**Robot cell for loading machine tools**

**Who needs it**
- Machine-tool builders and dealers who sell it beside their lathes and machining centres. Their customers run batches with few staff at night.
- It is a fenced cell with a six-axis robot arm. It feeds blanks to the machine and brings finished parts out.

**Work**
- 60 kg at the wrist, tooling included; 2.05 m reach to the wrist's centre
- Parts up to 15 kg and 240 mm tall
- Stock of 500 kg of blanks and 500 kg of finished parts, topped up and cleared while the machine runs
- Blanks laid in at 900 to 1,150 mm height; finished parts no lower than 500 mm
- One setter changes part type within 30 minutes
- A sample part can be taken out without stopping

**Size and site**
- At most 6.4 m long, 2.25 m wide and 3.0 m high; under 3,000 kg, delivered in one piece
- Open to the machine over at least 700 mm
- Way in for daily checks: 500 mm. For chuck changes: 1.5 m.
- Three-phase supply, 220 to 600 V, 6 kW; air at 6 bar
- Coolant spray, oil and chips; two shifts

**Standards and interfaces**
- ISO 10218-2; ISO 13855 for safety distances
- Tool flange ISO 9409-1-100-6-M8: six M8 on 100 mm, 63 mm pilot, 8 mm dowel

**Volume and cost**
- 120 cells a year
- Build cost below €100,000; tooling for our own parts below €80,000 in all

**Our shop**
- We weld, cut and form sheet, machine, paint and assemble. Suppliers offer castings of all kinds, forgings, extrusions, mouldings, pressings, gears and heat treatment.

The designer's answer:

## What the brief loads onto the cell

Positions below run x from the operator's side to the machine's, y from the door end to the belts' far end, and z up.

- **Arm.** The worst case is 60 kg at full stretch. In an emergency stop, axis 2 can put 2.5 × 3,460 = 8,650 N·m into the pedestal.
- **Stock.** 500 kg is 4,900 N on each store.
- **People.** They load and clear stock while the arm moves, so the arm and the hands must be kept apart by distance and sensing.

## Fitting stock, arm and cabinet into 2.25 m

| Question | Chosen | Rejected, and why |
|---|---|---|
| Stock | Two belts, one above the other | Side by side: 2 × 890 mm plus a 515 mm cabinet is 2,295 mm, too wide before any wall |
| Arm's stand | Leaning 25° toward the door end | Upright: for the same shoulder position the foot moves 495 × sin 25° = 209 mm forward, to y = 941, beyond the base's end at 1,000 |
| Finding blanks | Camera in a lit hood over the belt | Nests for each part: more to make and swap at each changeover |
| Hand | Two grippers back to back | One gripper: the machine waits while the arm puts one part away and fetches the next |
| Front | Hinged corner door carrying a sliding leaf | A hinged door alone: the whole front must swing for each daily check |
| Mains | One autotransformer to 400 V | A cabinet variant for each voltage |

The out-belt is 4 m between drums and the in-belt 3 m. The lower belt projects 500 mm at each end, so the arm can set parts down in front of the upper one.

The lean has a price. Part of the arm's weight now turns axis 1.

## Torque, axis by axis

| Axis | Motor through gearing, N·m | Rated, N·m | Demand |
|---|---|---|---|
| 1 | 22 × 153 × 0.80 = 2,690 | 1,960 (reducer) | about 3,800 × sin 25° = 1,600, from the lean |
| 2 | 22 × 185 × 0.85 = 3,460 | 3,460 | about 3,390, an estimate to be tested |
| 3 | 22 × 141 × 0.85 = 2,640 | 1,570 (reducer) | 60 kg at 1.31 m is 771; the links add about 280 |
| 4 | 4 × 54 × 0.94 = 203 | 200 | about 197 with the load 330 mm off its axis |
| 5 | 4 × 68.4 × 0.75 = 205 | 200 | 60 × 9.81 × 0.33 = 194, plus about 3 for the wrist's own nose |
| 6 | 4 × 68.4 × 0.72 = 197 | 105 | about 70 with one tall part, seal drag included |

Axes 1 to 3 share one motor size and axes 4 to 6 another, which keeps the number of different parts down. Axis 2 has only 2% to spare, so the castings from the elbow outward are aluminium: 1 kg at the wrist costs axis 2 about 18 N·m. The foot, turning frame and lower arm are cast iron, because their weight acts on short levers.

The forearm turns in two 32018 tapered roller bearings and the tool flange in two 32007. The elbow houses motors 4 to 6, and concentric shafts carry drives 5 and 6 through the hollow forearm.

## Holding a part

Each gripper has a 100 mm piston. At 6 bar, less 10% for seals, it closes with 0.9 × 0.6 × 7,854 = 4,240 N. Pins leaning 40° turn a 10 mm stroke into 8.4 mm at each of three jaws, with 4,240 / 3 / tan 40° = 1,680 N a jaw before friction. At a friction of 0.15, three jaws hold 760 N. A 15 kg part at 2 g needs 294 N. Check valves keep the air in if the supply fails.

## Air and cables past turning joints

The motor harness rises through a tube of 62 mm bore at axis 1. It crosses axis 2 in a free bow and axis 3 in a loop between clips. Tool power, signals and air climb the outside of the lower arm, where they can be replaced.

Axes 4 and 6 turn ±400°, which would wind up a plain hose. A coiled hose takes up axis 4. A rotary union takes four air ways across axis 6, with five O-rings in a bronze ring that a torque arm holds still. Their drag is estimated at 33 N·m.

## Belts that hands may reach

The belts slide on steel beds. At a friction of 0.4 a full belt needs 4,900 × 0.4 × 0.062 = 122 N·m, and the gear motor gives 140. At 23 rpm the belt moves at about 0.15 m/s.

Each belt passes the rear wall through a slot 275 mm high, watched by a light curtain. ISO 13855 asks 1,600 × 0.5 + 128 = 928 mm for a half-second stop. The curtains stand 1,150 and 1,350 mm before the arm's zones. Their fields end 92 mm below the slot's top, and behind such a gap ISO 13857 asks 850 mm. While a curtain is interrupted, the arm is kept off that belt.

A drawer passes samples out. Its tall back wall shuts the opening when it is pulled. Above the slides the wall is 345 mm wide in an opening of 350 mm; at the tray's own width it would leave 15 mm free at each side.

## Made 120 times a year

The tooling limit rules out stamping and die-casting dies. Patterns, drill jigs and bending programs carry the design. The one press tool shapes the rounded rail corner, used twice in each cell; the motor housings need two extrusion dies, and the corner window a form.

| Pieces | Material | Process and what it asks |
|---|---|---|
| Foot, turning frame, lower arm | cast iron | sand cast, then milled: draft, cores, 3 mm stock on faces |
| Elbow housing, bell, forearm, wrist housing | aluminium A356 | sand cast, then machined: the same |
| Motor shields and caps, wrist covers, tilt housing | aluminium 6061-T6 | milled or turned from stock |
| Motor housings | aluminium 6063-T6 | sawn extrusion, bored: screw ways run full length |
| Spur gears and toothed shafts | 16MnCr5 | hobbed, case-hardened |
| Gripper bodies, pistons | aluminium 7075-T6 | milled, turned |
| Jaws, fingers | steel C45 | milled |
| Base, posts, door frame, conveyor sides | S235 | cut and bent plate and sawn tube, welded |
| Walls, rails, hood, cabinet, beds | steel DC01 | laser cut, bent |
| Windows | polycarbonate | routed; the corner pane is draped hot |

Reducers, bevel gears, bearings, brakes, belts, gear motors, locks, curtains and, but for the arm's measurement board, the electronics are bought.

## Putting it together and getting back in

The welded frame comes first. The conveyors slide in from the far end, the cabinet comes down from above, then the partition and cleaning box go in. The finished arm enters from the door end and is held by three M16 bolts, two of them with locating sleeves. Hood, walls and door close the cell.

Two side panels swing 90° for service. Paired dots give each axis its zero. There are no encoders at the outputs, so gear backlash reaches the tool.

## Check against the brief

- **Reach 2.05 m:** met; 175 + 900 + √(960² + 175²) = 2,051 mm.
- **60 kg at the wrist:** missed at the grippers' centre line, at 350 mm, where a full 60 kg would ask about 209 N·m of the 200 that axes 4 and 5 are each rated at. This stays open: the bracket must be shorter, the drives of axes 4 and 5 stronger, or the buyer must agree to a load's centre within about 330 mm of axis 5 and 120 mm of axis 6. Even there axes 2, 4, 5 and 6 have only 1 to 2% to spare, on estimates; their moments must be summed from the pieces' weights. Axis 2's margin is to be tested.
- **15 kg parts:** not shown yet; two of them and the tool, about 24.5 kg, ask up to 54.5 × 9.81 × 0.35 + 3 = 190 N·m of axis 5's 200, and the tool's weight and the gears' efficiency have to be measured. Grip is to be tested.
- **240 mm tall:** met; the slots pass 270 mm.
- **500 kg a belt:** to be tested. The drive is strong enough up to a friction of about 0.4, but the drums' grip on oily belts and the frames under full load are unproven; belt tension and frame stress have to be calculated. Topping up and clearing during work rests on the curtains and the arm's safe zones, still to be validated.
- **Loading heights:** met; belt tops at 1,036 and 606 mm.
- **30-minute changeover:** to be tested, by timing a change of six fingers on twelve screws and of the program.
- **Sample without stopping:** to be tested, since the safety relay has to let the drawer move while the arm is held away from it. The opening ends 1,045 − 791.5 = 253 mm above the tray's floor, so a 240 mm part passes upright; with the tray 110 mm higher, parts over about 140 mm would have to lie down. For the flattest parts the arm reaches in from the door end, with the wrist's centre at x = 520, y = 1,616, z = 960. That is √(914² + 221²) = 940 mm from axis 2, and asks about 40° of axes 2 and 3 and 58° of axis 5, all within their ranges. The gripper's way down between the partition and the drawer's back wall is to be tested too.
- **Size:** met; about 5.81 × 2.02 × 2.72 m over buttons, drawer pull and lamp.
- **Mass:** met; planned at 2,300 kg, and even if the pieces add up to nearly 2,600 kg, they stay inside the limit. Delivery in one piece is met by lifting holes through the base.
- **Opening to the machine:** met, about 850 mm.
- **Ways in:** met; 560 mm by the leaf and nearly 2 m by the door.
- **Supply:** 220 to 600 V met by the transformer and a settable breaker; 6 kW to be tested, once the mean draw over a loading cycle is worked out, as the servo drive alone is rated 10 kVA. Air at 6 bar met.
- **Coolant, chips, two shifts:** to be tested. Joints are sealed and gears run in closed grease chambers. Still to be settled are the life of reducers and bearings, and whether the polycarbonate withstands the coolant.
- **ISO 13855:** met if the measured stop takes no more than 0.5 s. **ISO 10218-2:** to be tested, after a risk assessment of the whole cell.
- **Tool flange:** met; six M8 on 100 mm, 63 mm pilot, 8 mm dowel.
- **Cost and tooling:** not costed. Shared motors, sand castings and bent sheet serve both, but suppliers' prices must be gathered and summed against the two limits.

The wrist has one more limit. With axis 4 more than about 60° from zero, the controller keeps axis 5 from going beyond 80° to one side, because the nose would press on the coiled hose.

design.py (build123d, millimetres) builds the pieces and their assembly, and ends with product, the parts list, where each made piece names the folder of its shop programs. Part 1 of 8:

FILE: design.py
"""Machine tending cell: an enclosure with two belt conveyors, a camera hood and a tilt-mounted six-axis arm (60 kg, 2.05 m) with a double gripper."""

import math
from collections import defaultdict, namedtuple
from contextlib import contextmanager, nullcontext

from build123d import *


# ---------------------------------------------------------------- the arm's axes
SEAT_AT, SEAT_TILT, FOOT_TURN = (1400, 1150, 440), 25, 210  # the arm leans toward the door end
SHOULDER_X, SHOULDER_Z = 175, 495
LOWER_ARM = 900
ELBOW_RISE, FOREARM = 175, 960
FLANGE_X = 135
POSE = {"axis 1": 146, "axis 2": 47, "axis 3": -38, "axis 4": -28, "axis 5": 49, "axis 6": 0}
RANGE = {"axis 1": (-180, 180), "axis 2": (-90, 150), "axis 3": (-180, 75), "axis 4": (-400, 400), "axis 5": (-125, 120), "axis 6": (-400, 400)}


# ---------------------------------------------------------------- modelling features
ADD, CUT = Mode.ADD, Mode.SUBTRACT
X, Y, Z = Vector(1, 0, 0), Vector(0, 1, 0), Vector(0, 0, 1)
PITCH = {3: 0.5, 4: 0.7, 5: 0.8, 6: 1, 8: 1.25, 10: 1.5, 12: 1.75, 16: 2, 20: 2.5}  # ISO 261
CLEAR = {3: 3.4, 4: 4.5, 5: 5.5, 6: 6.6, 8: 9, 10: 11, 12: 13.5, 16: 17.5, 20: 22}  # ISO 273, medium
HEAD = {3: 5.5, 4: 7, 5: 8.5, 6: 10, 8: 13, 10: 16, 12: 18, 16: 24, 20: 30}  # ISO 4762
KEY = {8: (2, 2), 10: (3, 3), 12: (4, 4), 14: (5, 5), 17: (5, 5), 20: (6, 6), 24: (8, 7), 25: (8, 7), 28: (8, 7), 30: (8, 7)}  # DIN 6885, by shaft
STOCK = 3  # machining allowance on castings
LEAD_IN = 0.5
REAM_STOCK = 0.3
DOWEL_SLIP, DOWEL_POSITION = 8.03, 0.04  # the stock oversize reamer for an 8 mm dowel's free end, and the zone of a dowel hole's axis
PLAY, SPIGOT_PLAY = 0.04, 0.13  # off the shaft in a slip fit, and off a large spigot in a milled seat
TIGHT, SHRUNK, JOURNAL, SMALL_JOURNAL = 0.04, 0.06, 0.011, 0.008  # on the shaft in a press fit, a shrink fit, a bearing, and a bearing of 12 or less
BOND, CLOSE_BOND = 0.05, 0.03  # round a bought part that is bonded with retaining compound, and in a bonded seat that centres a gear
CLINCH_NUT, WELD_NUT = {4: (5.4, 7.9, 2), 5: (6.4, 8.7, 2), 6: (8.7, 11, 4)}, (17, 8)  # hole, body, height; DIN 928 M10: across flats, height
RIVET_NUT, SINK = {5: (7, 12.3, 5.5), 6: (9, 13.7, 6.5), 8: (11, 15.4, 8), 10: (13, 17.9, 10)}, 1.5  # hole, length as set, thread; the countersunk head's depth


def polar(radius, angle, centre=(0, 0)):
    return centre[0] + radius * math.cos(math.radians(angle)), centre[1] + radius * math.sin(math.radians(angle))


def ring(radius, count, first=0, centre=(0, 0)):
    return [polar(radius, first + 360 * k / count, centre) for k in range(count)]


def grid(across, along):
    return [(u, v) for u in across for v in along]


def rect(u0, u1, v0, v1, r=0):
    return [(u0, v0, r), (u1, v0, r), (u1, v1, r), (u0, v1, r)]


def on_x(x, way=1):
    """The plane across X at x, with u = y and v = z; way is the side that it looks to."""
    return Side(Plane((x, 0, 0), Y, X), way)


def on_y(y, way=-1):
    """The plane across Y at y, with u = x and v = z."""
    return Side(Plane((0, y, 0), X, -Y), -way)


def on_z(z, way=1):
    """The plane across Z at z, with u = x and v = y."""
    return Side(Plane((0, 0, z), X, Z), way)


class Side(namedtuple("Side", "plane way")):
    """A face of a piece: a plane to draw on, and the side of it that lies in the open."""

    @property
    def out(self):
        return self.plane.z_dir * self.way

    def point(self, u=0, v=0, lift=0):
        return self.plane.from_local_coords((u, v, lift * self.way))

    def at(self, u=0, v=0, lift=0):
        return Plane(self.point(u, v, lift), self.plane.x_dir, self.out)

    def place(self, u=0, v=0, lift=0):
        return self.at(u, v, lift).location

    def moved(self, lift):
        return Side(Plane(self.point(lift=lift), self.plane.x_dir, self.plane.z_dir), self.way)


def corners(points, closed=True):
    """A polygon (u, v) or (u, v, radius) as a list of (start, middle, end) for each corner; a sharp one has the three alike."""
    out = []
    for k, point in enumerate(points):
        here, r = Vector(*point[:2]), point[2] if len(point) > 2 else 0
        if not r or not closed and k in (0, len(points) - 1):
            out.append((here, here, here))
            continue
        back, on = ((Vector(*points[j % len(points)][:2]) - here).normalized() for j in (k - 1, k + 1))
        half = math.radians(back.get_angle(on)) / 2
        out.append((here + back * (r / math.tan(half)), here + (back + on).normalized() * (r / math.sin(half) - r), here + on * (r / math.tan(half))))
    return out


def outline(points):
    """A face inside a polygon whose corners may be rounded."""
    turns, edges = corners(points), []
    for (a, m, b), (c, _, _) in zip(turns, turns[1:] + turns[:1]):
        if (a - b).length > 1e-6:
            edges.append(Edge.make_three_point_arc(a, m, b))
        if (b - c).length > 1e-6:
            edges.append(Edge.make_line(b, c))
    return Face(Wire(edges))


def disc(d, at=(0, 0)):
    return Face(Wire([Edge.make_circle(d / 2, Plane((*at, 0)))]))


def drawn(shape):
    return outline(shape) if isinstance(shape, list) else shape


def prism(side, shape, length, mode=ADD):
    """Extrudes a sketch from a side: outward if length is positive."""
    extrude(side.plane * drawn(shape), abs(length), dir=side.out * math.copysign(1, length), mode=mode)


def tiers(*levels, mode=ADD):
    """A ruled loft through (side, sketch) pairs."""
    loft([side.plane * drawn(shape) for side, shape in levels], ruled=True, mode=mode)


def turned(profile, place=Plane.XY, mode=ADD):
    """Revolves (radius, z) or (radius, z, corner radius) points about the place's z axis."""
    revolve(place * (Plane.XZ * outline(profile)), Axis(place.origin, place.z_dir), mode=mode)


def steps(outside, bore=(), edge=LEAD_IN):
    """A turned profile from (diameter, from z, to z) steps outside and in the bore, rising in z, with lead-in chamfers."""
    def lead(d, other, sign):
        """The radius at which a chamfer starts; a low step is all chamfer."""
        rise = math.inf if other is None else (d - other) * sign / 2
        return d and edge and rise > 0 and (other / 2 if rise < edge + 0.5 else d / 2 - sign * edge)

    def run(rows, sign):
        points = []
        for k, (d, z0, z1) in enumerate(rows):
            before, after = (rows[j][0] if 0 <= j < len(rows) else None for j in (k - 1, k + 1))
            low, high = (lead(d, other, sign) for other in (before, after))
            points += [(low, z0), (d / 2, z0 + edge)] if low else [(d / 2, z0)]
            points += [(d / 2, z1 - edge), (high, z1)] if high else [(d / 2, z1)]
        return list(dict.fromkeys(points))
    return run(outside, 1) + run(bore or [(0, outside[0][1], outside[-1][2])], -1)[::-1]


def pegs(side, points, d, length, mode=ADD, taper=0):
    """Round bosses or holes on a side, from it outward if length is positive."""
    top = d / 2 - abs(length) * math.tan(math.radians(taper))
    places = [Plane(side.point(*p), z_dir=side.out * math.copysign(1, length)) for p in points]
    add([Solid.make_cone(d / 2, top, abs(length), p) if taper else Solid.make_cylinder(d / 2, abs(length), p) for p in places], mode=mode)


def block(x0, x1, y0, y1, z0, z1, mode=ADD):
    add(Solid.make_box(x1 - x0, y1 - y0, z1 - z0, Plane((x0, y0, z0))), mode=mode)


# Machined features. Each reaches from depth under its side to over above it.
Seat = namedtuple("Seat", "side at d depth cored over fit", defaults=(0, 0, STOCK + 2, False))  # a round face or recess; cored: the hole that is there before
Pocket = namedtuple("Pocket", "side shape depth over", defaults=(0, STOCK + 2))
Groove = namedtuple("Groove", "side inner outer depth")
Holes = namedtuple("Holes", "side points d depth kind over tip fine", defaults=("drill", 1, 140, 0))  # kind: drill, sunk, flat, ream, tap or tap through; tip: the drill's angle; fine: a fine pitch


def tapped(side, points, size, depth, over=1):
    return Holes(side, points, size, depth, "tap", over)


def plug_holes(side, points, deep):
    """To fill and drain a gear chamber; for screw plugs DIN 908 M10 x 1."""
    return [Holes(side, points, 9, deep), Holes(side, points, 10, 11, "tap", fine=1)]


def socket_holes(side, points, size, pitch, deep, thread=12):
    """The fine thread of a screw-in socket or union, and its core hole on through the wall."""
    return [Holes(side, points, size - pitch, deep), Holes(side, points, size, thread, "tap", fine=pitch)]


def marks(side, *points):
    """An axis stands at its zero when the dots on its two links line up."""
    return Holes(side, list(points), 3, 1.5, tip=118)


def machine(features):
    for f in features:
        if isinstance(f, Pocket):
            prism(f.side.moved(-f.depth), f.shape, f.depth + f.over, CUT)
            continue
        if isinstance(f, Groove):
            turned(rect(f.inner / 2, f.outer / 2, -f.depth, 1), f.side.at(), CUT)
            continue
        r, foot = f.d / 2, [(0, -f.depth), (f.d / 2, -f.depth)]
        if isinstance(f, Seat):
            top = [(r, -LEAD_IN), (r + LEAD_IN, 0), (r + LEAD_IN, f.over)] if f.fit else [(r, f.over)]
            turned([*foot, *top, (0, f.over)], f.side.at(*f.at), CUT)
            continue
        if f.kind == "tap":
            pitch = f.fine or PITCH[f.d]
            core, floor = r - pitch / 2, -f.depth - 3 * pitch
            foot = [(0, floor - core / math.tan(math.radians(f.tip / 2))), (core, floor), (core, -f.depth), (r, -f.depth)]
        elif f.kind == "ream":
            core, floor = round(f.d - REAM_STOCK, 1) / 2, -f.depth - 0.52
            foot = [(0, floor - core / math.tan(math.radians(f.tip / 2))), (core, floor), (core, -f.depth), (r, -f.depth)]
        elif f.kind in ("drill", "sunk"):
            foot[0] = (0, -f.depth - r / math.tan(math.radians(f.tip / 2)))
        top = [(r, -SINK), (r + SINK + f.over, f.over)] if f.kind == "sunk" else [(r, f.over)]
        tool = Solid.revolve(Plane.XZ * outline([*foot, *top, (0, f.over)]), 360, Axis.Z)
        add([f.side.at(*p) * tool for p in f.points], mode=CUT)


def keyway(d, z0, z1, high=0):
    """Cuts a DIN 6885 keyway in a bore, on its +x side."""
    wide, high = KEY[d][0], high or KEY[d][1]
    block(0, d / 2 + 0.4 * high + 0.2, -wide / 2, wide / 2, z0, z1, CUT)


def keyseat(d, z, length):
    """The seat of a round-ended key on a shaft's +x side, its middle at z."""
    wide, high = KEY[d]
    return Pocket(on_x(d / 2), rect(-wide / 2, wide / 2, z - length / 2, z + length / 2, wide / 2), 0.6 * high, 0.5)


Gear = namedtuple("Gear", "module teeth backlash", defaults=(0.03,))  # backlash: mm off each tooth


def pitch_r(gear):
    return gear.module * gear.teeth / 2


def tip_d(gear):
    return gear.module * (gear.teeth + 2)


def half_tooth(gear, r, radius):
    """Half the angle that a 20 degree involute tooth of pitch radius r takes up at a radius."""
    roll = lambda q: math.tan(a := math.acos(min(r * math.cos(math.radians(20)) / q, 1))) - a
    return math.degrees((math.pi / 2 * gear.module - gear.backlash) / (2 * r) + roll(r) - roll(radius))


def flank_radii(r, root, tip, count):
    """From where the involute starts to the tip, closer where it curves most."""
    low = max(r * math.cos(math.radians(20)), root)
    return [low + (tip - low) * (k / (count - 1)) ** 1.4 for k in range(count)]


def involute(gear):
    """The face of a spur gear, with a tooth on +x."""
    r, edges = pitch_r(gear), []
    root, tip = r - 1.25 * gear.module, r + gear.module
    flank = flank_radii(r, root, tip, 5 if gear.teeth < 40 else 3)
    for k in range(gear.teeth):
        at = lambda radius, way, tooth=k: polar(radius, 360 * tooth / gear.teeth + way * half_tooth(gear, r, radius))
        edges += [Edge.make_three_point_arc(*(at(q, way) for q in flank[j:j + 3])) for way in (-1, 1) for j in range(0, len(flank) - 1, 2)]
        edges += [Edge.make_three_point_arc(at(tip, -1), at(tip, 0), at(tip, 1)), Edge.make_line(at(root, 1), at(root, -1, k + 1))]
        edges += [Edge.make_line(at(root, way), at(flank[0], way)) for way in (-1, 1) if flank[0] > root + 1e-6]
    return Face(Wire(edges))


def cut_teeth(gear, z0, z1):
    prism(on_z(z0), Face(disc(tip_d(gear) + 2).outer_wire(), [involute(gear).outer_wire()]), z1 - z0, CUT)


def meshed(driver, phase, wheel, toward):
    """The turn of a wheel that lies toward that angle from a driver turned by phase."""
    return toward + 180 + (180 - (phase - toward) * driver.teeth) / wheel.teeth


def mitre_teeth(gear, width):
    """A straight mitre gear's cone and teeth: the apex is the origin, the gear lies toward +z, a tooth is on +x."""
    r, m, s = pitch_r(gear), gear.module, math.sqrt(0.5)
    inner = 1 - width * s / r
    root = (r - 1.3 * m * s, r + 1.3 * m * s)
    turned([(0, root[1] * inner), (root[0] * inner, root[1] * inner), root, (root[0] - m, root[1] + m), (0, root[1] + m)])
    back = r / s  # the teeth are those of a spur gear on the back cone
    flank = flank_radii(back, back - 1.3 * m, back + 0.95 * m, 5)

    def section(size):
        ray = lambda q, way: Vector(*polar(q * s, way * half_tooth(gear, back, q) / s), 2 * r - q * s)
        at = lambda q, way: ray(q, way) * (size * 2 * r / ray(q, way).dot(X + Z))
        ends = [at(flank[0], -1), at(back - 1.5 * m, -1), at(back - 1.5 * m, 1), at(flank[0], 1)]
        return Wire([*(Edge.make_spline([at(q, way) for q in flank]) for way in (-1, 1)), *Wire.make_polygon(ends, False).edges(), Edge.make_line(at(flank[-1], -1), at(flank[-1], 1))])

    tooth = Solid.make_loft([section(inner + 0.005), section(0.99)], ruled=True)
    add([tooth.rotate(Axis.Z, 360 * k / gear.teeth) for k in range(gear.teeth)])


# ---------------------------------------------------------------- sheet metal
def strip(points, t, r=None):
    """The section of a bent sheet. The points follow one face and the metal lies to their left; a third number is a corner's inside radius."""
    r, line = r or t, [Vector(*p[:2]) for p in points]
    ways = [(b - a).normalized() for a, b in zip(line, line[1:])]
    lefts = [Vector(-w.Y, w.X) for w in ways]
    near, far = [(line[0].X, line[0].Y)], [tuple(line[0] + lefts[0] * t)[:2]]
    for k in range(1, len(line) - 1):
        inside, to_left = points[k][2] if len(points[k]) > 2 else r, ways[k - 1].cross(ways[k]).Z > 0
        shifted = line[k] + (lefts[k - 1] + lefts[k]) * (t / (1 + lefts[k - 1].dot(lefts[k])))
        near.append((line[k].X, line[k].Y, inside + t * to_left))
        far.append((shifted.X, shifted.Y, inside + t * (not to_left)))
    return outline([*near, (line[-1].X, line[-1].Y), tuple(line[-1] + lefts[-1] * t)[:2], *far[::-1]])


def wall(side, start, end, t, high, lip=0, r=None):
    """Bends a wall outward from the edge of a flat that lies on a side, to the left of start to end; lip turns its top in."""
    a, b, r = side.point(*start), side.point(*end), r or t
    away = (b - a).normalized().cross(side.plane.z_dir)
    section = Plane(a, away, away.cross(side.out))
    points = [(-1, 0), (r + t, 0), (r + t, high), *[(r + t - lip, high)] * bool(lip)]
    extrude(section * (strip(points, t, r) - outline(rect(-2, 0, -1, t + 1))), (b - a).length, dir=b - a)


def pan(side, u0, u1, v0, v1, depth, t, walls="NESW"):
    """A tray whose outer face lies on a side, with open corners."""
    r = max(t, 2)
    inset = {w: (r + t) * (w in walls) for w in "NESW"}
    u0, u1, v0, v1 = u0 + inset["W"], u1 - inset["E"], v0 + inset["S"], v1 - inset["N"]
    prism(side, rect(u0, u1, v0, v1), t)
    n, e, s, w = (inset[k] / 2 for k in "NESW")
    for k, start, end in (("S", (u0 + w, v0), (u1 - e, v0)), ("E", (u1, v0 + s), (u1, v1 - n)), ("N", (u1 - e, v1), (u0 + w, v1)), ("W", (u0, v1 - n), (u0, v0 + s))):
        if k in walls:
            wall(side, start, end, t, depth, r=r)


def knock_out(u, v, wide, high):
    """Four slits; the sheet holds on at the corners."""
    return [rect(u - wide / 2 + 3, u + wide / 2 - 3, v + s * high / 2 - 1, v + s * high / 2 + 1) for s in (-1, 1)] + [rect(u + s * wide / 2 - 1, u + s * wide / 2 + 1, v - high / 2 + 3, v + high / 2 - 3) for s in (-1, 1)]


def parted(face, at, bridge):
    """The two halves of a cut-out that a bridge crosses along v."""
    return (face - outline(rect(at[0] - bridge / 2, at[0] + bridge / 2, at[1] - 100, at[1] + 100))).faces()


def hollow(u0, u1, v0, v1, t):
    """A cold-formed hollow section, EN 10219."""
    return Face(outline(rect(u0, u1, v0, v1, 2 * t)).outer_wire(), [outline(rect(u0 + t, u1 - t, v0 + t, v1 - t, t)).outer_wire()])


Row = namedtuple("Row", "side points size grip hole", defaults=(0,))  # screws whose heads bear on a side, through grip of metal before the thread


def clear(*rows):
    for row in rows:
        pegs(row.side, row.points, row.hole or CLEAR[row.size], -row.grip, CUT)


def threads(row, deep):
    """The tapped holes of a row, through a wall so deep."""
    return Holes(row.side.moved(-row.grip), row.points, row.size, deep + 0.5, "tap through", 0.5)


def beyond(row, t):
    """The same screws where they pass through the next sheet, on their way to a nut."""
    return Row(row.side.moved(-row.grip), row.points, row.size, t)


def nut_hole(size):
    return CLINCH_NUT[size][0] if size in CLINCH_NUT else CLEAR[size]


def for_nuts(row, t):
    """The holes in the sheet that carries the nuts."""
    return beyond(row, t)._replace(hole=nut_hole(row.size))


def rivet_holes(row, t):
    return Holes(row.side.moved(-row.grip), row.points, RIVET_NUT[row.size][0], t + 0.5, "sunk", 0.5)


def flat(side, shape, t, *rows, holes=(), tap=()):
    """A piece cut from plate: holes are sketches or polygons, rows pass through it, and those in tap are threaded into it."""
    with BuildPart() as part:
        prism(side, shape, t)
        for hole in holes:
            prism(side, hole, t, CUT)
        clear(*rows)
        machine([threads(row, abs(t)) for row in tap])
    return part.part


def bar(side, section, length, cuts=()):
    with BuildPart() as part:
        prism(side, section, length)
        machine(cuts)
    return part.part


# ---------------------------------------------------------------- standard parts
def make_cap_screw(size, length):
    """ISO 4762."""
    with BuildPart() as screw:
        tip = min(0.12 * size, 0.6)
        turned([(0, -length), (size / 2 - tip, -length), (size / 2, tip - length), (size / 2, 0), (HEAD[size] / 2, 0), (HEAD[size] / 2, 0.9 * size), (0.45 * HEAD[size], size), (0, size)])
        prism(on_z(size), ring(0.47 * size, 6), -0.55 * size, CUT)
    return screw.part


def make_button_screw(size, length):
    """ISO 7380."""
    with BuildPart() as screw:
        tip, rim, top = min(0.12 * size, 0.6), {3: 2.85, 4: 3.8, 5: 4.75, 6: 5.25, 8: 7, 10: 8.75}[size], 0.55 * size
        turned([(0, -length), (size / 2 - tip, -length), (size / 2, tip - length), (size / 2, 0), (rim, 0), (rim, 0.15 * top), (0.9 * rim, 0.4 * top), (0.42 * rim, top), (0, top)])
        prism(on_z(top), ring(0.34 * size, 6), -0.6 * top, CUT)
    return screw.part


def make_tie_mount():
    """Takes a cable tie; its foot is z = 0."""
    with BuildPart() as part:
        prism(on_z(0), rect(-6, 6, -11, 6, 3), 7)
        block(-6, 6, -9, -4.5, 0, 2, CUT)
        pegs(on_z(0), [(0, 0)], 5, 7, CUT)
    return part.part


def make_set_screw(size=6, length=6):
    """ISO 4026."""
    with BuildPart() as screw:
        turned([(0, -length), (0.4 * size, -length), (size / 2, 0.1 * size - length), (size / 2, 0), (0, 0)])
        prism(on_z(0), ring(0.29 * size, 6), -0.39 * length, CUT)
    return screw.part


def make_hex_bolt(size, length):
    """ISO 4017."""
    with BuildPart() as bolt:
        turned(steps([(size, -length, 1)], edge=0.6))
        prism(on_z(0), ring({8: 13, 10: 16, 12: 18, 16: 24, 20: 30}[size] / math.sqrt(3), 6), {10: 6.4}.get(size, 0.625 * size))
    return bolt.part


def make_clinch_nut(size):
    hole, body, high = CLINCH_NUT[size]
    return lathe_part(steps([(hole, -0.9, 0), (body, 0, high)], [(size, -0.9, high)], 0))


def make_weld_nut(size=10):
    with BuildPart() as nut:
        across, high = WELD_NUT
        prism(on_z(0), rect(-across / 2, across / 2, -across / 2, across / 2), high)
        pegs(on_z(0), [(0, 0)], size, high, CUT)
    return nut.part


def make_rivet_nut(size):
    """Its countersunk head lies flush with z = 0; the collar that folds out behind the wall is left off"""
    hole, length, thread = RIVET_NUT[size]
    with BuildPart() as nut:
        neck = 0.4 * hole + 0.2
        turned([(neck, 0), (neck, thread - length), (size / 2, thread - length), (size / 2, -length), (hole / 2, -length), (hole / 2, -SINK), (hole / 2 + SINK, 0)])
    return nut.part


def make_nut(size, across, high, flange=0):
    """ISO 4032, or DIN 6923 with a flange."""
    with BuildPart() as nut:
        prism(on_z(0), ring(across / math.sqrt(3), 6), high)
        if flange:
            turned([(0, 0), (flange / 2, 0), (flange / 2, 0.15 * size), (0.45 * across, 0.33 * size), (0, 0.33 * size)])
        pegs(on_z(0), [(0, 0)], size, high, CUT)
    return nut.part


def make_ring(bore, outside, width, edge=0.3):
    """A plain ring or pin on z = 0: a washer, a spacer, a dowel, a bearing's ring."""
    with BuildPart() as part:
        turned(steps([(outside, 0, width)], [(bore, 0, width)], edge))
    return part.part


Bearing = namedtuple("Bearing", "name bore outside width grams")


def race_d(bearing):
    return round(bearing.bore + 0.32 * (bearing.outside - bearing.bore), 1)


def make_inner_ring(b):
    r, w = race_d(b) / 2, b.width
    with BuildPart() as part:
        turned(steps([(2 * r, 0, w)], [(b.bore, 0, w)], 0.3))
        turned(rect(r - 0.6, r + 1, w / 4 - 0.02, 3 * w / 4 + 0.02), mode=CUT)
    return part.part


def make_outer_ring(b):
    """With the rolling elements and the shields. It is bonded in an H7 seat, whose play is taken off the ring"""
    r, w, land, big = race_d(b) / 2 + 0.02, b.width, (b.outside + b.bore - race_d(b)) / 2, (b.outside - PLAY) / 2
    with BuildPart() as part:
        turned([(land, 0), (big - 0.3, 0), (big, 0.3), (big, w - 0.3), (big - 0.3, w), (land, w), (land, w - 0.6), (r, w - 0.6),
                (r, 3 * w / 4), (r - 0.6, 3 * w / 4), (r - 0.6, w / 4), (r, w / 4), (r, 0.6), (land, 0.6)])
    return part.part


def make_key(d, length, high=0):
    """DIN 6885 A for a shaft of diameter d; it lies on x = 0."""
    wide, high = KEY[d][0], high or KEY[d][1]
    with BuildPart() as key:
        prism(on_x(0), rect(-wide / 2, wide / 2, -length / 2, length / 2, wide / 2), high)
    return key.part


def make_lip_seal(bore, outside, width):
    """DIN 3760 A, its back on z = 0."""
    with BuildPart() as seal:
        r, big = bore / 2, outside / 2
        turned([(r + 1, 0), (big, 0), (big, width - 0.5), (big - 0.5, width), (big - 1.5, width), (big - 1.5, 1.5), (r + 2.5, 1.5), (r + 2.5, width - 1), (r + 0.8, width - 1), (r, width - 2.5), (r + 1, width - 4)])
    return seal.part


Wave = namedtuple("Wave", "outside bore thick high newtons grams")  # high: as fitted
WAVE_PRESS = 0.3  # a wave washer is drawn so far into the ring that it presses on


def make_wave_washer(w):
    """Three waves; it stands on z = 0."""
    rise = (w.high - w.thick) / 2
    rims = [Edge.make_spline([(*polar(d / 2, a), rise * (1 + math.cos(math.radians(3 * a)))) for a in range(0, 360, 10)], periodic=True) for d in (w.bore, w.outside)]
    with BuildPart() as washer:
        add(Solid.extrude(Face.make_surface_from_curves(*rims), Z * w.thick))
    return washer.part


Circlip = namedtuple("Circlip", "groove wide thick band lug")  # DIN 471: the groove's diameter and width, then the ring's sizes


def make_circlip(c):
    """It lies in its groove, on z = 0."""
    r = c.groove / 2
    with BuildPart() as part:
        prism(on_z(0), disc(c.groove + 1.5 * c.band, (c.band / 4, 0)), c.thick)
        prism(on_z(0), rect(-r - c.lug, 0, -c.lug, c.lug, 1.5), c.thick)
        pegs(on_z(0), [(0, 0)], c.groove, c.thick, CUT)
        pegs(on_z(0), [(-r - 0.45 * c.lug, way * 0.55 * c.lug) for way in (-1, 1)], 1.7, c.thick, CUT)
        block(-r - c.lug, 0, -0.4, 0.4, 0, c.thick, CUT)
    return part.part


def make_sealing_cap(outside, width):
    """Its closed back is z = 0."""
    return lathe_part(steps([(outside, 0, width)], [(0, 0, 1.5), (outside - 4, 1.5, width)]))


CLIP_D, CLIP_RISE, CLIP_REACH, CLIP_WIDE, CLIP_FOOT = 25, 15.3, 22, 15, 2  # DIN 3016
COIL_CLIP_D, COIL_CLIP_RISE, COIL_CLIP_REACH, COIL_CLIP_FOOT, COIL_CLIP_DROP = 50, 27.8, 34.5, 8, 17  # the two that hold the coiled hoses look down by so many degrees


def make_harness_clip(d=CLIP_D, rise=CLIP_RISE, reach=CLIP_REACH, foot=CLIP_FOOT):
    """Its screw stands on the origin, and the harness runs along y beside it."""
    with BuildPart() as part:
        side, eye = on_y(-CLIP_WIDE / 2, 1), [(-reach, rise)]
        pegs(side, eye, 2 * rise, CLIP_WIDE)
        prism(side, rect(-reach, CLIP_WIDE / 2, 0, foot), CLIP_WIDE)
        pegs(side, eye, d, CLIP_WIDE, CUT)
        pegs(on_z(0), [(0, 0)], 6.4, foot, CUT)
    return part.part


def make_screw_plug():
    """DIN 908 M10 x 1; its collar seats on z = 0."""
    with BuildPart() as plug:
        turned(steps([(10, -8, 0), (14, 0, 3)]))
        prism(on_z(3), ring(2.89, 6), -5, CUT)
    return plug.part


# ---------------------------------------------------------------- bearings and gears of the arm
B6001, B6002, B6004 = (Bearing(f"ball bearing {n}", *s) for n, s in ((6001, (12, 28, 8, 22)), (6002, (15, 32, 9, 30)), (6004, (20, 42, 12, 69))))
B6201, B6205, B6206, B6305 = (Bearing(f"ball bearing {n}", *s) for n, s in ((6201, (12, 32, 10, 37)), (6205, (25, 52, 15, 130)), (6206, (30, 62, 16, 200)), (6305, (25, 62, 17, 230))))
ROLL_BEARING = Bearing("tapered roller bearing 32018", 90, 140, 32, 1750)
TILT_BEARING = Bearing("sealed thin section bearing 61815-2RS, radial", 75, 95, 10, 150)
FLANGE_BEARING = Bearing("tapered roller bearing 32007", 35, 62, 18, 225)
CENTRE_GEAR, TURN_PINION = Gear(2.5, 68), Gear(2.5, 36, 0.09)
ROLL_PINION, LAY_WHEEL, LAY_PINION, ROLL_WHEEL = Gear(1, 17, 0.05), Gear(1, 153, 0.05), Gear(2, 17, 0.04), Gear(2, 102, 0.04)  # on fixed centres; the backlash takes up the play of their seats
MOTOR_PINION, SHAFT_WHEEL = Gear(1, 59, 0.07), Gear(1, 99)
CROSS_PINION, IDLER, INPUT_WHEEL = Gear(1, 34), Gear(1, 44), Gear(1, 126)
BEND_MITRE, TWIST_MITRE, FLANGE_MITRE = Gear(1.5, 32), Gear(1.25, 24), Gear(4, 17, 0.015)  # shims set their meshes
TURN_RATIO, SHOULDER_RATIO, ELBOW_RATIO, WRIST_RATIO = 81, 185, 141, 11

# ---------------------------------------------------------------- servo motors: the flange is z = 0 and the shaft points to +z
Motor = namedtuple("Motor", "side circle screw tie pilot shield length stator gap seat front rear seal out reach brake brake_long hub resolver earth torque shank pitch washer circlip")
LARGE = Motor(148, 165, 10, 6, 110, 22, 160, 120, 72, 40, B6206, B6205, (30, 47, 7), 28, 58, 96, 40, 24, 52, 4, 22, 20, 1.5, Wave(51.6, 43.5, 0.6, 2.4, 100, 2.9), Circlip(22.9, 1.3, 1.2, 3, 4.4))
SMALL = Motor(90, 100, 6, 4, 70, 18, 92, 72, 44, 28, B6004, B6002, (20, 35, 7), 14, 66, 54, 28, 14, 37, 3, 4, 14, 1, Wave(31.6, 26.4, 0.4, 1.6, 50, 0.7), Circlip(13.4, 1.1, 1, 2.1, 3.5))
TIE_HOLE = {4: 4.8, 6: 7}  # extruded with the housing: ISO 273 coarse
SPIGOT, CAP_SPIGOT, RESOLVER_LONG, RESOLVER_BORE, CAP_END = 4, 3, 16, 10, 12
PINION_Z, PINION_LONG, PINION_WIDE = 32, 32, 12  # on the shafts of motors 5 and 6
POLE_DEEP, BRAKE_GAP = 23, 0.3  # a brake's poles lie so far behind the rear shield, and its armature so far from them
CAP_CLIP_AT = (50, 0)  # a large cap's thread for a harness clip
EARTH_SCREW = {3: 8, 4: 12}  # its length, by its thread


def motor_levels(m):
    """z of the housing's rear end, the rear shield's back, the resolver's front and the cap's end."""
    housing = -m.shield - m.length
    back = housing - m.rear.width - 2
    resolver = back - m.brake_long - m.tie - 2  # the cap clears the heads of the brake's screws
    return housing, back, resolver, resolver - RESOLVER_LONG - CAP_END


def tie_length(m):
    return -m.shield - motor_levels(m)[3] + 2 * m.tie + 1


def quartered(points):
    return [((u, -v, -u, v)[k], (v, u, -v, -u)[k], *r) for k in range(4) for u, v, *r in points]


def flange_outline(m):
    half, cut = m.side / 2, round(0.375 * m.side)
    return quartered([(half, cut, 5), (cut, half, 5)])


def body_outline(m, grooves=0):
    """A square whose corners are notched for the key that tightens the flange screws."""
    half, notch = m.side / 2, round(m.circle / math.sqrt(8) - 1.15 * m.screw)
    ribs = [p for k in range(grooves) for v in [(k - (grooves - 1) / 2) * m.side / 12] for p in ((half, v - 2), (half - 2, v - 1.5), (half - 2, v + 1.5), (half, v + 2))]
    return quartered([*ribs, (half, notch, 3), (notch, notch, m.screw + 0.5), (notch, half, 3)])


def tie_points(m):
    return quartered([(m.side / 2 - 1.35 * m.tie, round(0.2 * m.side))])


def mount_points(m):
    return ring(m.circle / 2, 4, 45)


def lead_point(m):
    return 0, (m.brake + m.stator) / 4


def earth_row(m):
    return Row(on_z(motor_levels(m)[1], -1), [lead_point(m)[::-1]], m.earth, 0)


def brake_points(m):
    return ring(m.brake / 2 - m.tie - 1, 3, -90)


def front_shield_cuts(m):
    inside, outside = on_z(-m.shield - SPIGOT, -1), on_z(SPIGOT)
    return [Seat(inside, (0, 0), m.front.outside, m.front.width, fit=True), Seat(outside, (0, 0), m.seal[1], m.seal[2], fit=True), Seat(outside, (0, 0), race_d(m.front) + 3, m.shield + 2 * SPIGOT - m.front.width + 0.5),
            Holes(on_z(0), mount_points(m), CLEAR[m.screw], m.shield + 1), tapped(on_z(-m.shield, -1), tie_points(m), m.tie, 2.5 * m.tie)]


def rear_seat_deep(m):
    """The rear bearing floats on a wave washer."""
    return m.rear.width + m.washer.high - WAVE_PRESS


def rear_shield_cuts(m):
    housing, back, _, _ = motor_levels(m)
    inside, thick = on_z(housing + SPIGOT), housing + SPIGOT - back
    return [Seat(inside, (0, 0), m.rear.outside, rear_seat_deep(m), fit=True), Seat(inside, (0, 0), race_d(m.rear) + 3, thick + 0.5), Holes(inside, [lead_point(m)], m.tie + 2, thick + 1),
            Holes(on_z(housing), tie_points(m), CLEAR[m.tie], thick), tapped(on_z(back, -1), brake_points(m), m.tie, 2.25 * m.tie),
            tapped(on_z(back, -1), earth_row(m).points, m.earth, EARTH_SCREW[m.earth] + 2)]


def cap_cuts(m):
    _, back, resolver, end = motor_levels(m)
    rim = back + CAP_SPIGOT
    return [Seat(on_z(rim), (0, 0), m.stator, rim - resolver, fit=True), Seat(on_z(resolver), (0, 0), m.resolver, RESOLVER_LONG, fit=True), Seat(on_z(resolver - RESOLVER_LONG), (0, 0), m.resolver - 8, 4),
            Holes(on_z(end, -1), tie_points(m), CLEAR[m.tie], rim - end + 1), *socket_holes(on_z(end, -1), [socket_point(m)], m.shank, m.pitch, resolver - end + 1),
            *[tapped(on_z(end, -1), [CAP_CLIP_AT], 6, 16)] * (m is LARGE)]


def socket_point(m):
    return 0, (m.stator - m.shank) / 2 - 1


def front_shield(m):
    with BuildPart() as part:
        prism(on_z(0), flange_outline(m), -m.shield)
        pegs(on_z(0), [(0, 0)], m.pilot - SPIGOT_PLAY, SPIGOT)
        pegs(on_z(-m.shield), [(0, 0)], m.stator - SPIGOT_PLAY, -SPIGOT)
        machine(front_shield_cuts(m))
    return part.part


def housing_bore(m):
    """The stator's seat, with a lead-in at the front."""
    r, front, back = m.stator / 2, -m.shield, -m.shield - m.length
    return [(r + LEAD_IN, front), (r, front - LEAD_IN), (r, back), (0, back), (0, front)]


def motor_housing(m):
    with BuildPart() as part:
        prism(on_z(-m.shield), body_outline(m, 4), -m.length)
        turned(housing_bore(m), mode=CUT)
        pegs(on_z(0), tie_points(m), TIE_HOLE[m.tie], -2 * m.length, CUT)
    return part.part


def rear_shield(m):
    housing, back, _, _ = motor_levels(m)
    with BuildPart() as part:
        prism(on_z(housing), body_outline(m), back + CAP_SPIGOT - housing)
        pegs(on_z(back), [(0, 0)], m.stator - SPIGOT_PLAY, CAP_SPIGOT)  # centres the cap, and with it the resolver
        pegs(on_z(housing), [(0, 0)], m.stator - SPIGOT_PLAY, SPIGOT)
        machine(rear_shield_cuts(m))
    return part.part


def motor_cap(m):
    _, back, _, end = motor_levels(m)
    with BuildPart() as part:
        prism(on_z(end), body_outline(m), back + CAP_SPIGOT - end)
        machine(cap_cuts(m))
    return part.part


def circlip_z(m):
    """The circlip holds the brake's hub against the rear bearing, and so keeps the air gap."""
    return motor_levels(m)[1] - POLE_DEEP + BRAKE_GAP - m.circlip.thick


def motor_shaft_profile(m):
    tail, rear, front, nose = motor_journals(m)
    low, high, z, c = rear[2], front[1], circlip_z(m), m.circlip
    points = steps([tail, (m.hub, tail[2], rear[1]), rear, (m.rear.bore + 5, low, low + 8), (m.seat - PLAY, low + 8, high - 8), (m.front.bore + 6, high - 8, high), front, *[(m.out + 4, front[2], nose[1])] * (m is SMALL), nose], edge=0.3)
    k = next(k for k, p in enumerate(points) if p[1] > z)
    return [*points[:k], (m.hub / 2, z), (c.groove / 2, z), (c.groove / 2, z + c.wide), (m.hub / 2, z + c.wide), *points[k:]]


def motor_journals(m):
    """(diameter, from, to) of the seats for the resolver, the rear and the front bearing, and the output."""
    housing, _, resolver, _ = motor_levels(m)
    return [(RESOLVER_BORE - PLAY, resolver - RESOLVER_LONG, resolver), (m.rear.bore + JOURNAL, housing + SPIGOT - m.rear.width, housing + SPIGOT),
            (m.front.bore + JOURNAL, -m.shield - SPIGOT, SPIGOT + 1), (m.out - PLAY, SPIGOT + 1 if m is LARGE else PINION_Z, m.reach)]


def motor_keys(m):
    """(shaft diameter, z, length) of the brake's key and the output key."""
    return [(m.hub, motor_levels(m)[1] - 12, 18), (m.out, m.reach - 20, 32) if m is LARGE else (m.out, m.reach - 17, 18)]


def motor_shaft(m):
    with BuildPart() as part:
        turned(motor_shaft_profile(m))
        machine([keyseat(*key) for key in motor_keys(m)])
    return part.part


def make_large_front_shield():
    return front_shield(LARGE)


def make_small_front_shield():
    return front_shield(SMALL)


def make_large_motor_housing():
    return motor_housing(LARGE)


def make_small_motor_housing():
    return motor_housing(SMALL)


def make_large_rear_shield():
    return rear_shield(LARGE)


def make_small_rear_shield():
    return rear_shield(SMALL)


def make_large_motor_cap():
    return motor_cap(LARGE)


def make_small_motor_cap():
    return motor_cap(SMALL)


def make_large_motor_shaft():
    return motor_shaft(LARGE)


def make_small_motor_shaft():
    return motor_shaft(SMALL)


ROLL_PINION_Z = (15, 29)
ROLL_SHAFT = [*(p for p in motor_shaft_profile(SMALL) if p[0] and p[1] < SPIGOT), ((SMALL.front.bore + JOURNAL) / 2, SPIGOT + 1), (SMALL.out / 2, SPIGOT + 1), (SMALL.out / 2, ROLL_PINION_Z[0]),
              *((tip_d(ROLL_PINION) / 2, z) for z in ROLL_PINION_Z), (0, ROLL_PINION_Z[1]), motor_shaft_profile(SMALL)[-1]]


def make_pinion_shaft():
    """Axis 4's motor shaft, with the pinion cut on its nose."""
    with BuildPart() as part:
        turned(ROLL_SHAFT)
        machine([keyseat(*motor_keys(SMALL)[0])])
        cut_teeth(ROLL_PINION, *ROLL_PINION_Z)
    return part.part


def stack_ends(m):
    return -m.shield - m.length + 0.17 * m.length, -m.shield - 0.17 * m.length


def make_stator(m):
    (low, high), turns = stack_ends(m), 0.1 * m.length
    with BuildPart() as part:
        turned(steps([(m.stator - BOND, low, high)], [(m.gap, low, high)]))
        for z0, z1 in ((low - turns, low), (high, high + turns)):  # end windings
            turned(rect(m.gap / 2 + 1, m.stator / 2 - 3, z0, z1))
    return part.part


def make_rotor(m):
    low, high = stack_ends(m)
    with BuildPart() as part:
        turned(steps([(m.gap - 1.4, low, high)], [(m.seat, low, high)]))
        pegs(on_z(low), ring(m.gap / 2 - 0.7, 8), 2, high - low, CUT)  # gaps between the magnets
    return part.part


def make_brake(m):
    back = motor_levels(m)[1]
    with BuildPart() as part:
        turned(steps([(m.brake, back - m.brake_long, back)], [(m.hub + 10, back - m.brake_long, back - POLE_DEEP), (0.66 * m.brake, back - POLE_DEEP, back)]))
        pegs(on_z(back), brake_points(m), CLEAR[m.tie], -m.brake_long, CUT)
    return part.part


def make_brake_disc(m):
    """The hub with its armature, which a flat spring draws back from the poles"""
    back = motor_levels(m)[1]
    with BuildPart() as part:
        turned(steps([(0.66 * m.brake - 1, back - POLE_DEEP + BRAKE_GAP, back - 16), (m.hub + 12, back - 16, back - 2), (m.rear.bore + 4, back - 2, back + 6)], [(m.hub + PLAY, back - POLE_DEEP + BRAKE_GAP, back + 6)]))
        keyway(m.hub, back - POLE_DEEP, back + 6)
    return part.part


SOCKET_REACH = 24


def socket_rise(m):
    return m.shank / 2 + 5


def make_motor_socket(m):
    """Angled, for power and signals; the cap's face is z = 0, and its head swivels on its screwed shank."""
    d, rise = m.shank, socket_rise(m)
    with BuildPart() as part:
        turned(steps([(d, -8, 0), (d + 6, 0, 2 * rise - 2)]))
        pegs(on_x(0), [(0, rise)], d, SOCKET_REACH)
        pegs(on_x(0), [(0, rise)], d - 4, SOCKET_REACH, CUT)
        pegs(on_z(-8), [(0, 0)], d - 3, rise + d / 2 + 7, CUT)
    return part.part


def make_socket(d, collar, high):
    """A circular socket with a screwed shank; the wall's face is z = 0."""
    with BuildPart() as part:
        turned(steps([(d, -10, 0), (collar, 0, 3), (d + 2, 3, high)], [(0, -10, 10), (d - 3, 10, high)], 0.3))
    return part.part


def make_air_union():
    """Screwed into the wall, whose face is z = 0; it takes a tube at each end."""
    return lathe_part(steps([(14, -20, -10), (UNION_D, -10, 0), (22, 0, 6), (18, 6, 20)], [(10, -20, -6), (8, -6, 6), (10, 6, 20)], 0.3))


# ---------------------------------------------------------------- cycloidal reducers: the case's flange seats on z = 0 and the output looks to +z
Reducer = namedtuple("Reducer", "flange thick pilot back nose front output face case_r case_screw case_count")
TURN_REDUCER = Reducer(325, -25, 270, -60, 270, 70, 240, 85, 149, 12, 16)
SHOULDER_REDUCER = Reducer(325, 25, 268, -60, 264, 50, 230, 58, 148, 12, 16)
ELBOW_REDUCER = Reducer(244, 18, 196, -63, 200, 32, 176, 38, 112, 10, 16)
WRIST_REDUCER = Reducer(140, -17, 120, -17, 120, 8, 104, 12, 64.5, 5, 12)
TURN_BOLTS, SHOULDER_BOLTS = ring(106, 12, 15), ring(90, 12, 15)
ELBOW_GROUPS = (30, 150, 270)
ELBOW_BOLTS = [polar(60, a + 18 * k) for a in ELBOW_GROUPS for k in (-1.5, -0.5, 0.5, 1.5)]
TILT_BOLTS, MITRE_BOLTS = [polar(45, a) for a in range(60, 301, 30)], ring(22, 8, 22.5)
TURN_GEAR_Z, CABLE_BORE, TUBE_TOP, TUBE_SEAL = (225, 250), 70, 185, (65, 80, 8)
ELBOW_PLUGS, CROWN_SPIGOT = [(0, -87), (-87, 0)], 32
SEALING_CAP = (47, 7)  # closes the bore of axis 2's output
FOOT_SEAT_Z, FRAME_Z = 95, 180  # the reducer's seats


def case_points(r):
    return ring(r.case_r, r.case_count, 180 / r.case_count)


def make_reducer_case(r):
    """Its pilots are h7 as sold; the play of their seats is taken off them"""
    low, high = sorted((0, r.thick))
    rows = [row for row in ((r.pilot - SPIGOT_PLAY, r.back, low), (r.flange, low, high), (r.nose - SPIGOT_PLAY, high, r.front)) if row[2] > row[1]]
    with BuildPart() as part:
        if r is ELBOW_REDUCER:  # closed by its own motor flange
            turned(steps(rows, [(LARGE.pilot, r.back, r.back + 18), (r.output + 0.1, r.back + 18, r.front)]))
            pegs(on_z(r.back), mount_points(LARGE), LARGE.screw, 17, CUT)
            machine(plug_holes(on_z(r.back, -1), ELBOW_PLUGS, 20))
        else:
            turned(steps(rows, [(r.output + 0.1, r.back, r.front)]))
        turned(rect(r.output / 2 - 4, r.output / 2 + 1, 1, 6))  # the main bearing's race
        pegs(on_z(low), case_points(r), CLEAR[r.case_screw], high - low, CUT)
        if r is WRIST_REDUCER:
            pegs(on_z(low), case_points(r), HEAD[r.case_screw] + 0.5, r.case_screw + 1, CUT)
    return part.part


def output_blank(r, low, bore):
    turned(steps([(r.output - SPIGOT_PLAY, low, r.face)], [(bore + 0.1, low, r.face)]))
    turned(rect(r.output / 2 - 4.1, r.output, 0.95, 6.05), mode=CUT)
    turned(rect(bore / 2 - 1, bore / 2 + 2.1, -8.05, -2.95), mode=CUT)  # the input bearing's race


def through_bolts(points, size, low, head, face):
    pegs(on_z(low), points, CLEAR[size], face - low, CUT)
    pegs(on_z(low), points, HEAD[size] + 1, head - low, CUT)


def input_sleeve(d, low, high, bore=0):
    turned(steps([(d, low, high)], [(bore, low, high)]))
    turned(rect(d / 2 - 1, d / 2 + 2, -8, -3))


def make_turn_output():
    """With its low-speed tube, which keeps the harness off the spinning centre gear."""
    r, tube = TURN_REDUCER, TUBE_SEAL[0] / 2
    with BuildPart() as part:
        output_blank(r, r.back, 90)
        turned([(54, r.back + 1), (54, r.back - 3), (tube - 1.5, r.back - 3, 3), (tube - 1.5, TUBE_TOP), (tube, TUBE_TOP), (tube, r.back - 1), (47, r.back - 1), (47, r.back + 1)])
        through_bolts(TURN_BOLTS, 12, r.back, r.face - 80, r.face)
    return part.part


def make_turn_input():
    """The hollow centre gear."""
    low, high = (z - FOOT_SEAT_Z for z in TURN_GEAR_Z)
    with BuildPart() as part:
        input_sleeve(90, TURN_REDUCER.back, high, CABLE_BORE)
        prism(on_z(low), Face(involute(CENTRE_GEAR).outer_wire(), [disc(80).outer_wire()]), high - low)
    return part.part


def make_shoulder_output():
    r = SHOULDER_REDUCER
    with BuildPart() as part:
        output_blank(r, r.back, 44)
        pegs(on_z(r.face), [(0, 0)], SEALING_CAP[0], -SEALING_CAP[1], CUT)
        through_bolts(SHOULDER_BOLTS, 16, r.back, r.face - 78, r.face)
    return part.part

def make_elbow_output():
    r = ELBOW_REDUCER
    with BuildPart() as part:
        output_blank(r, r.back + 20, 44)
        pegs(on_z(r.face), ELBOW_BOLTS, 10, -22, CUT)
    return part.part


def make_keyed_input(low):
    with BuildPart() as part:
        input_sleeve(44, low, 25, LARGE.out)
        keyway(LARGE.out, low, 25)
    return part.part


def make_wrist_output(bolts):
    """Its ring pilot centres the tilt housing or carries its bearing, and its recess centres the crown mitre. A screw closes each of its holes."""
    r, pilot = WRIST_REDUCER, (TILT_BEARING.bore - PLAY) / 2
    top = r.face + TILT_BEARING.width
    with BuildPart() as part:
        output_blank(r, r.back, 24)
        turned([(pilot - 8.7, r.face), (pilot, r.face), (pilot, top - LEAD_IN), (pilot - LEAD_IN, top), (pilot - 1.7, top), (pilot - 8.7, r.face + 3)])
        pegs(on_z(r.face), [(0, 0)], CROWN_SPIGOT, -3.5, CUT)
        through_bolts(bolts, 6, r.back, r.face - 18, r.face)
    return part.part


INPUT_KEY = (17, -25, 10)


def make_wrist_input():
    with BuildPart() as part:
        input_sleeve(24, -19, 8)
        turned(steps([(17, -31, -18)]))
        machine([keyseat(*INPUT_KEY)])
    return part.part


# ---------------------------------------------------------------- foot
FOOT_R, FOOT_CLEAR, FOOT_HIGH, FOOT_ROOM = 195, 4, 172, 170
LUG_R, LUG_HIGH, LUG_ANGLES = 260, 45, (0, 120, 240)
LUG_POINTS = [polar(LUG_R, a) for a in LUG_ANGLES]
RIB_ANGLES, RIB_TOP = (-96, -72, -48, -24, 24, 48, 72, 96), 140  # the ribs take the blocks with which a site may limit axis 1
BOX_BACK, BOX_FRONT, BOX_HALF, BOX_TOP = -320, -196, 130, 165
LID_SCREWS = grid((BOX_BACK + 14, BOX_FRONT - 18), (-BOX_HALF + 14, BOX_HALF - 14))
POWER_AT, FOOT_SOCKETS, AIR_INLET, FOOT_EARTH = (-35, 70), [(66, 45), (66, 95)], (105, 70), (-100, 25)
FOOT_SOCKET_D, UNION_D, SOCKET_PITCH = 25, 16, 1.5  # EN 60423
POWER_FLANGE, POWER_WINDOW, POWER_SCREWS = (72, 22.5), (56, 17.5), grid((-65, 65), (-16, 16))  # half sizes of a rectangular connector's housing, size 24B
STOP_DOWEL_AT, STOP_DOWEL_D, STOP_DOWEL_Z = (-186, 0), 20, (132, 192)  # axis 1's stop pin meets it
FOOT_RECESS = polar(172, 84)
LOCATED, LOCATOR_D, LOCATOR_DEEP = LUG_POINTS[1:], 24, 8  # two of the bolts pass through locating sleeves
BOX_LEAN = math.degrees(math.atan(3 / (128 - FOOT_CLEAR)))
SOCKET_WALL = Side(Plane((BOX_BACK - FOOT_CLEAR * math.tan(math.radians(BOX_LEAN)), 0, 0), Y, X.rotate(Axis.Y, BOX_LEAN)), -1)
POWER_FACE = SOCKET_WALL.moved(-1)  # a core keeps it flat
POWER_ROW = Row(POWER_FACE.moved(4), [(POWER_AT[0] + u, POWER_AT[1] + v) for u, v in POWER_SCREWS], 4, 4)
FOOT_CLAMPS = Holes(on_z(LUG_HIGH + STOCK), [polar(204, a + s) for a in LUG_ANGLES for s in (-4, 4)] + grid((BOX_BACK + 35,), (-80, 80)), CLEAR[6], LUG_HIGH + 1)  # for the milling fixture
FOOT_BELOW = [*(Seat(on_z(0, -1), p, 96) for p in LUG_POINTS), Seat(on_z(FOOT_SEAT_Z, -1), (0, 0), TURN_REDUCER.flange + 5, cored=250), Seat(on_z(FOOT_SEAT_Z, -1), (0, 0), TURN_REDUCER.nose, 24, 250, fit=True),
              tapped(on_z(FOOT_SEAT_Z, -1), case_points(TURN_REDUCER), 12, 24)]
LUG_FACES = [Seat(on_z(LUG_HIGH), p, 40) for p in LUG_POINTS]
BOX_RIM = [Pocket(on_z(BOX_TOP), rect(BOX_BACK - 10, -160, -BOX_HALF - 10, BOX_HALF + 10, 12), over=12), tapped(on_z(BOX_TOP), LID_SCREWS, 5, 12)]
FOOT_SHOULDER = [Seat(on_z(114), FOOT_RECESS, 36, over=24)]
FOOT_HOLES = [Holes(on_z(LUG_HIGH), LUG_POINTS, CLEAR[16], LUG_HIGH + 1), tapped(on_z(RIB_TOP), [polar(172, a) for a in RIB_ANGLES], 8, 12), *socket_holes(SOCKET_WALL, FOOT_SOCKETS, FOOT_SOCKET_D, SOCKET_PITCH, 16, 17),
              *socket_holes(SOCKET_WALL, [AIR_INLET], UNION_D, SOCKET_PITCH, 16), Holes(POWER_FACE, [FOOT_EARTH], 6, 16, "tap through"), Holes(on_z(0, -1), LOCATED, LOCATOR_D, LOCATOR_DEEP, "ream", tip=118), threads(POWER_ROW, 15),
              Holes(on_z(BOX_TOP), [STOP_DOWEL_AT], STOP_DOWEL_D, BOX_TOP - STOP_DOWEL_Z[0], "ream", tip=118), Holes(on_z(114), [FOOT_RECESS], 22, 8, tip=118), marks(on_y(151, 1), (0, 160))]
LOCATOR = steps([(LOCATOR_D + SHRUNK, 0.5 - LOCATOR_DEEP, 0), (LOCATOR_D - 0.1, 0, LOCATOR_DEEP - 1)], [(CLEAR[16], 0.5 - LOCATOR_DEEP, LOCATOR_DEEP - 1)])


def spun(points, angle):
    c, s = math.cos(math.radians(angle)), math.sin(math.radians(angle))
    return [(u * c - v * s, u * s + v * c, *r) for u, v, *r in points]


def foot_pattern():
    with BuildPart() as part:
        turned([(0, FOOT_CLEAR), (FOOT_R, FOOT_CLEAR), (FOOT_R - 3, 100, 8), (178, 122, 8), (152, 136, 8), (150, FOOT_HIGH, 3), (0, FOOT_HIGH)])
        for a in LUG_ANGLES:
            pad = lambda shrink: spun([(150, -48 + shrink), (298 - shrink, -40 + shrink, 14), (298 - shrink, 40 - shrink, 14), (150, 48 - shrink)], a)
            tiers((on_z(FOOT_CLEAR), pad(0)), (on_z(LUG_HIGH + STOCK), pad(1.5)))
            tiers((on_z(-STOCK), spun(rect(226, 290, -33, 33, 10), a)), (on_z(FOOT_CLEAR), spun(rect(225, 291, -34, 34, 10), a)))
            for y in (-31, 31):  # gussets
                tiers((on_z(LUG_HIGH), spun(rect(160, 284, y - 6, y + 6), a)), (on_z(126), spun(rect(160, 184, y - 4, y + 4), a)))
        for a in RIB_ANGLES:
            tiers((on_z(108), spun(rect(140, 184, -11, 11, 4), a)), (on_z(RIB_TOP), spun(rect(140, 183, -10, 10, 4), a)))
        tiers((on_z(FOOT_CLEAR), rect(BOX_BACK, -120, -BOX_HALF - 4, BOX_HALF + 4, 16)), (on_z(128), rect(BOX_BACK + 3, -120, -BOX_HALF - 1, BOX_HALF + 1, 16)))
        tiers((on_z(120), rect(BOX_BACK + 4, BOX_FRONT + 16, -BOX_HALF, BOX_HALF, 15)), (on_z(BOX_TOP + STOCK), rect(BOX_BACK + 5.5, BOX_FRONT, -BOX_HALF + 1.5, BOX_HALF - 1.5, 14)))
        tiers((on_z(112), rect(-207, -140, -24, 24, 6)), (on_z(BOX_TOP + STOCK), rect(-205, -142, -22, 22, 6)))  # carries the stop dowel
    return part.part


def foot_cores():
    with BuildPart() as part:
        pilot = TURN_REDUCER.nose / 2
        turned([(0, -40), (FOOT_ROOM + 8, -40), (FOOT_ROOM + 10, FOOT_CLEAR), (FOOT_ROOM + 8, 70, 10), (FOOT_ROOM - 2, FOOT_SEAT_Z - STOCK, 3), (pilot - STOCK, FOOT_SEAT_Z - STOCK), (pilot - STOCK, 116), (pilot + 3, 116), (pilot + 3, FOOT_HIGH), (pilot, FOOT_HIGH + 40), (0, FOOT_HIGH + 40)])
        prism(on_z(16), rect(BOX_BACK + 14, BOX_FRONT - 12, -BOX_HALF + 10, BOX_HALF - 10, 12), 122)
        prism(on_z(16), rect(BOX_FRONT - 30, -150, -60, 60, 10), 50)  # the cable way
        tiers((on_z(130), rect(BOX_BACK + 16, BOX_FRONT - 12, -BOX_HALF + 28, BOX_HALF - 28, 10)), (on_z(BOX_TOP + 35), rect(BOX_BACK + 18, BOX_FRONT - 14, -BOX_HALF + 30, BOX_HALF - 30, 10)))
        (y, z), (wide, high) = POWER_AT, POWER_WINDOW
        prism(POWER_FACE.moved(2), rect(y - wide, y + wide, z - high, z + high, 2), -22)
        prism(POWER_FACE, [(y - 80, FOOT_CLEAR - 1), (y + 80, FOOT_CLEAR - 1), (y + 77, z + 30, 4), (y - 77, z + 30, 4)], 25)
    return [part.part]


def casting(pattern, cores, *set_ups):
    with BuildPart() as part:
        add(pattern)
        add(cores, mode=CUT)
        for features in set_ups:
            machine(features)
    return part.part


def make_foot():
    return casting(foot_pattern(), foot_cores(), [FOOT_CLAMPS], FOOT_BELOW, LUG_FACES, BOX_RIM, FOOT_SHOULDER, FOOT_HOLES)


def make_power_socket():
    """The wall's face is z = 0; its insert reaches through the window, and two pegs at each side take the plug's levers."""
    (wide, high), (u, v) = POWER_FLANGE, POWER_WINDOW
    with BuildPart() as part:
        prism(on_z(0), rect(-wide, wide, -high, high, 4), 4)
        prism(on_z(0), rect(-60, 60, -21.5, 21.5, 4), 29)
        prism(on_z(29), shrunk((-u, u, -v, v), 0, 2), -12, CUT)
        prism(on_z(0), shrunk((-u, u, -v, v), 1, 2), -18)
        for way in (-1, 1):
            pegs(on_y(way * 21.5, way), [(-40, 15), (40, 15)], 6, 5)
        pegs(on_z(0), POWER_SCREWS, CLEAR[4], 4, CUT)
    return part.part
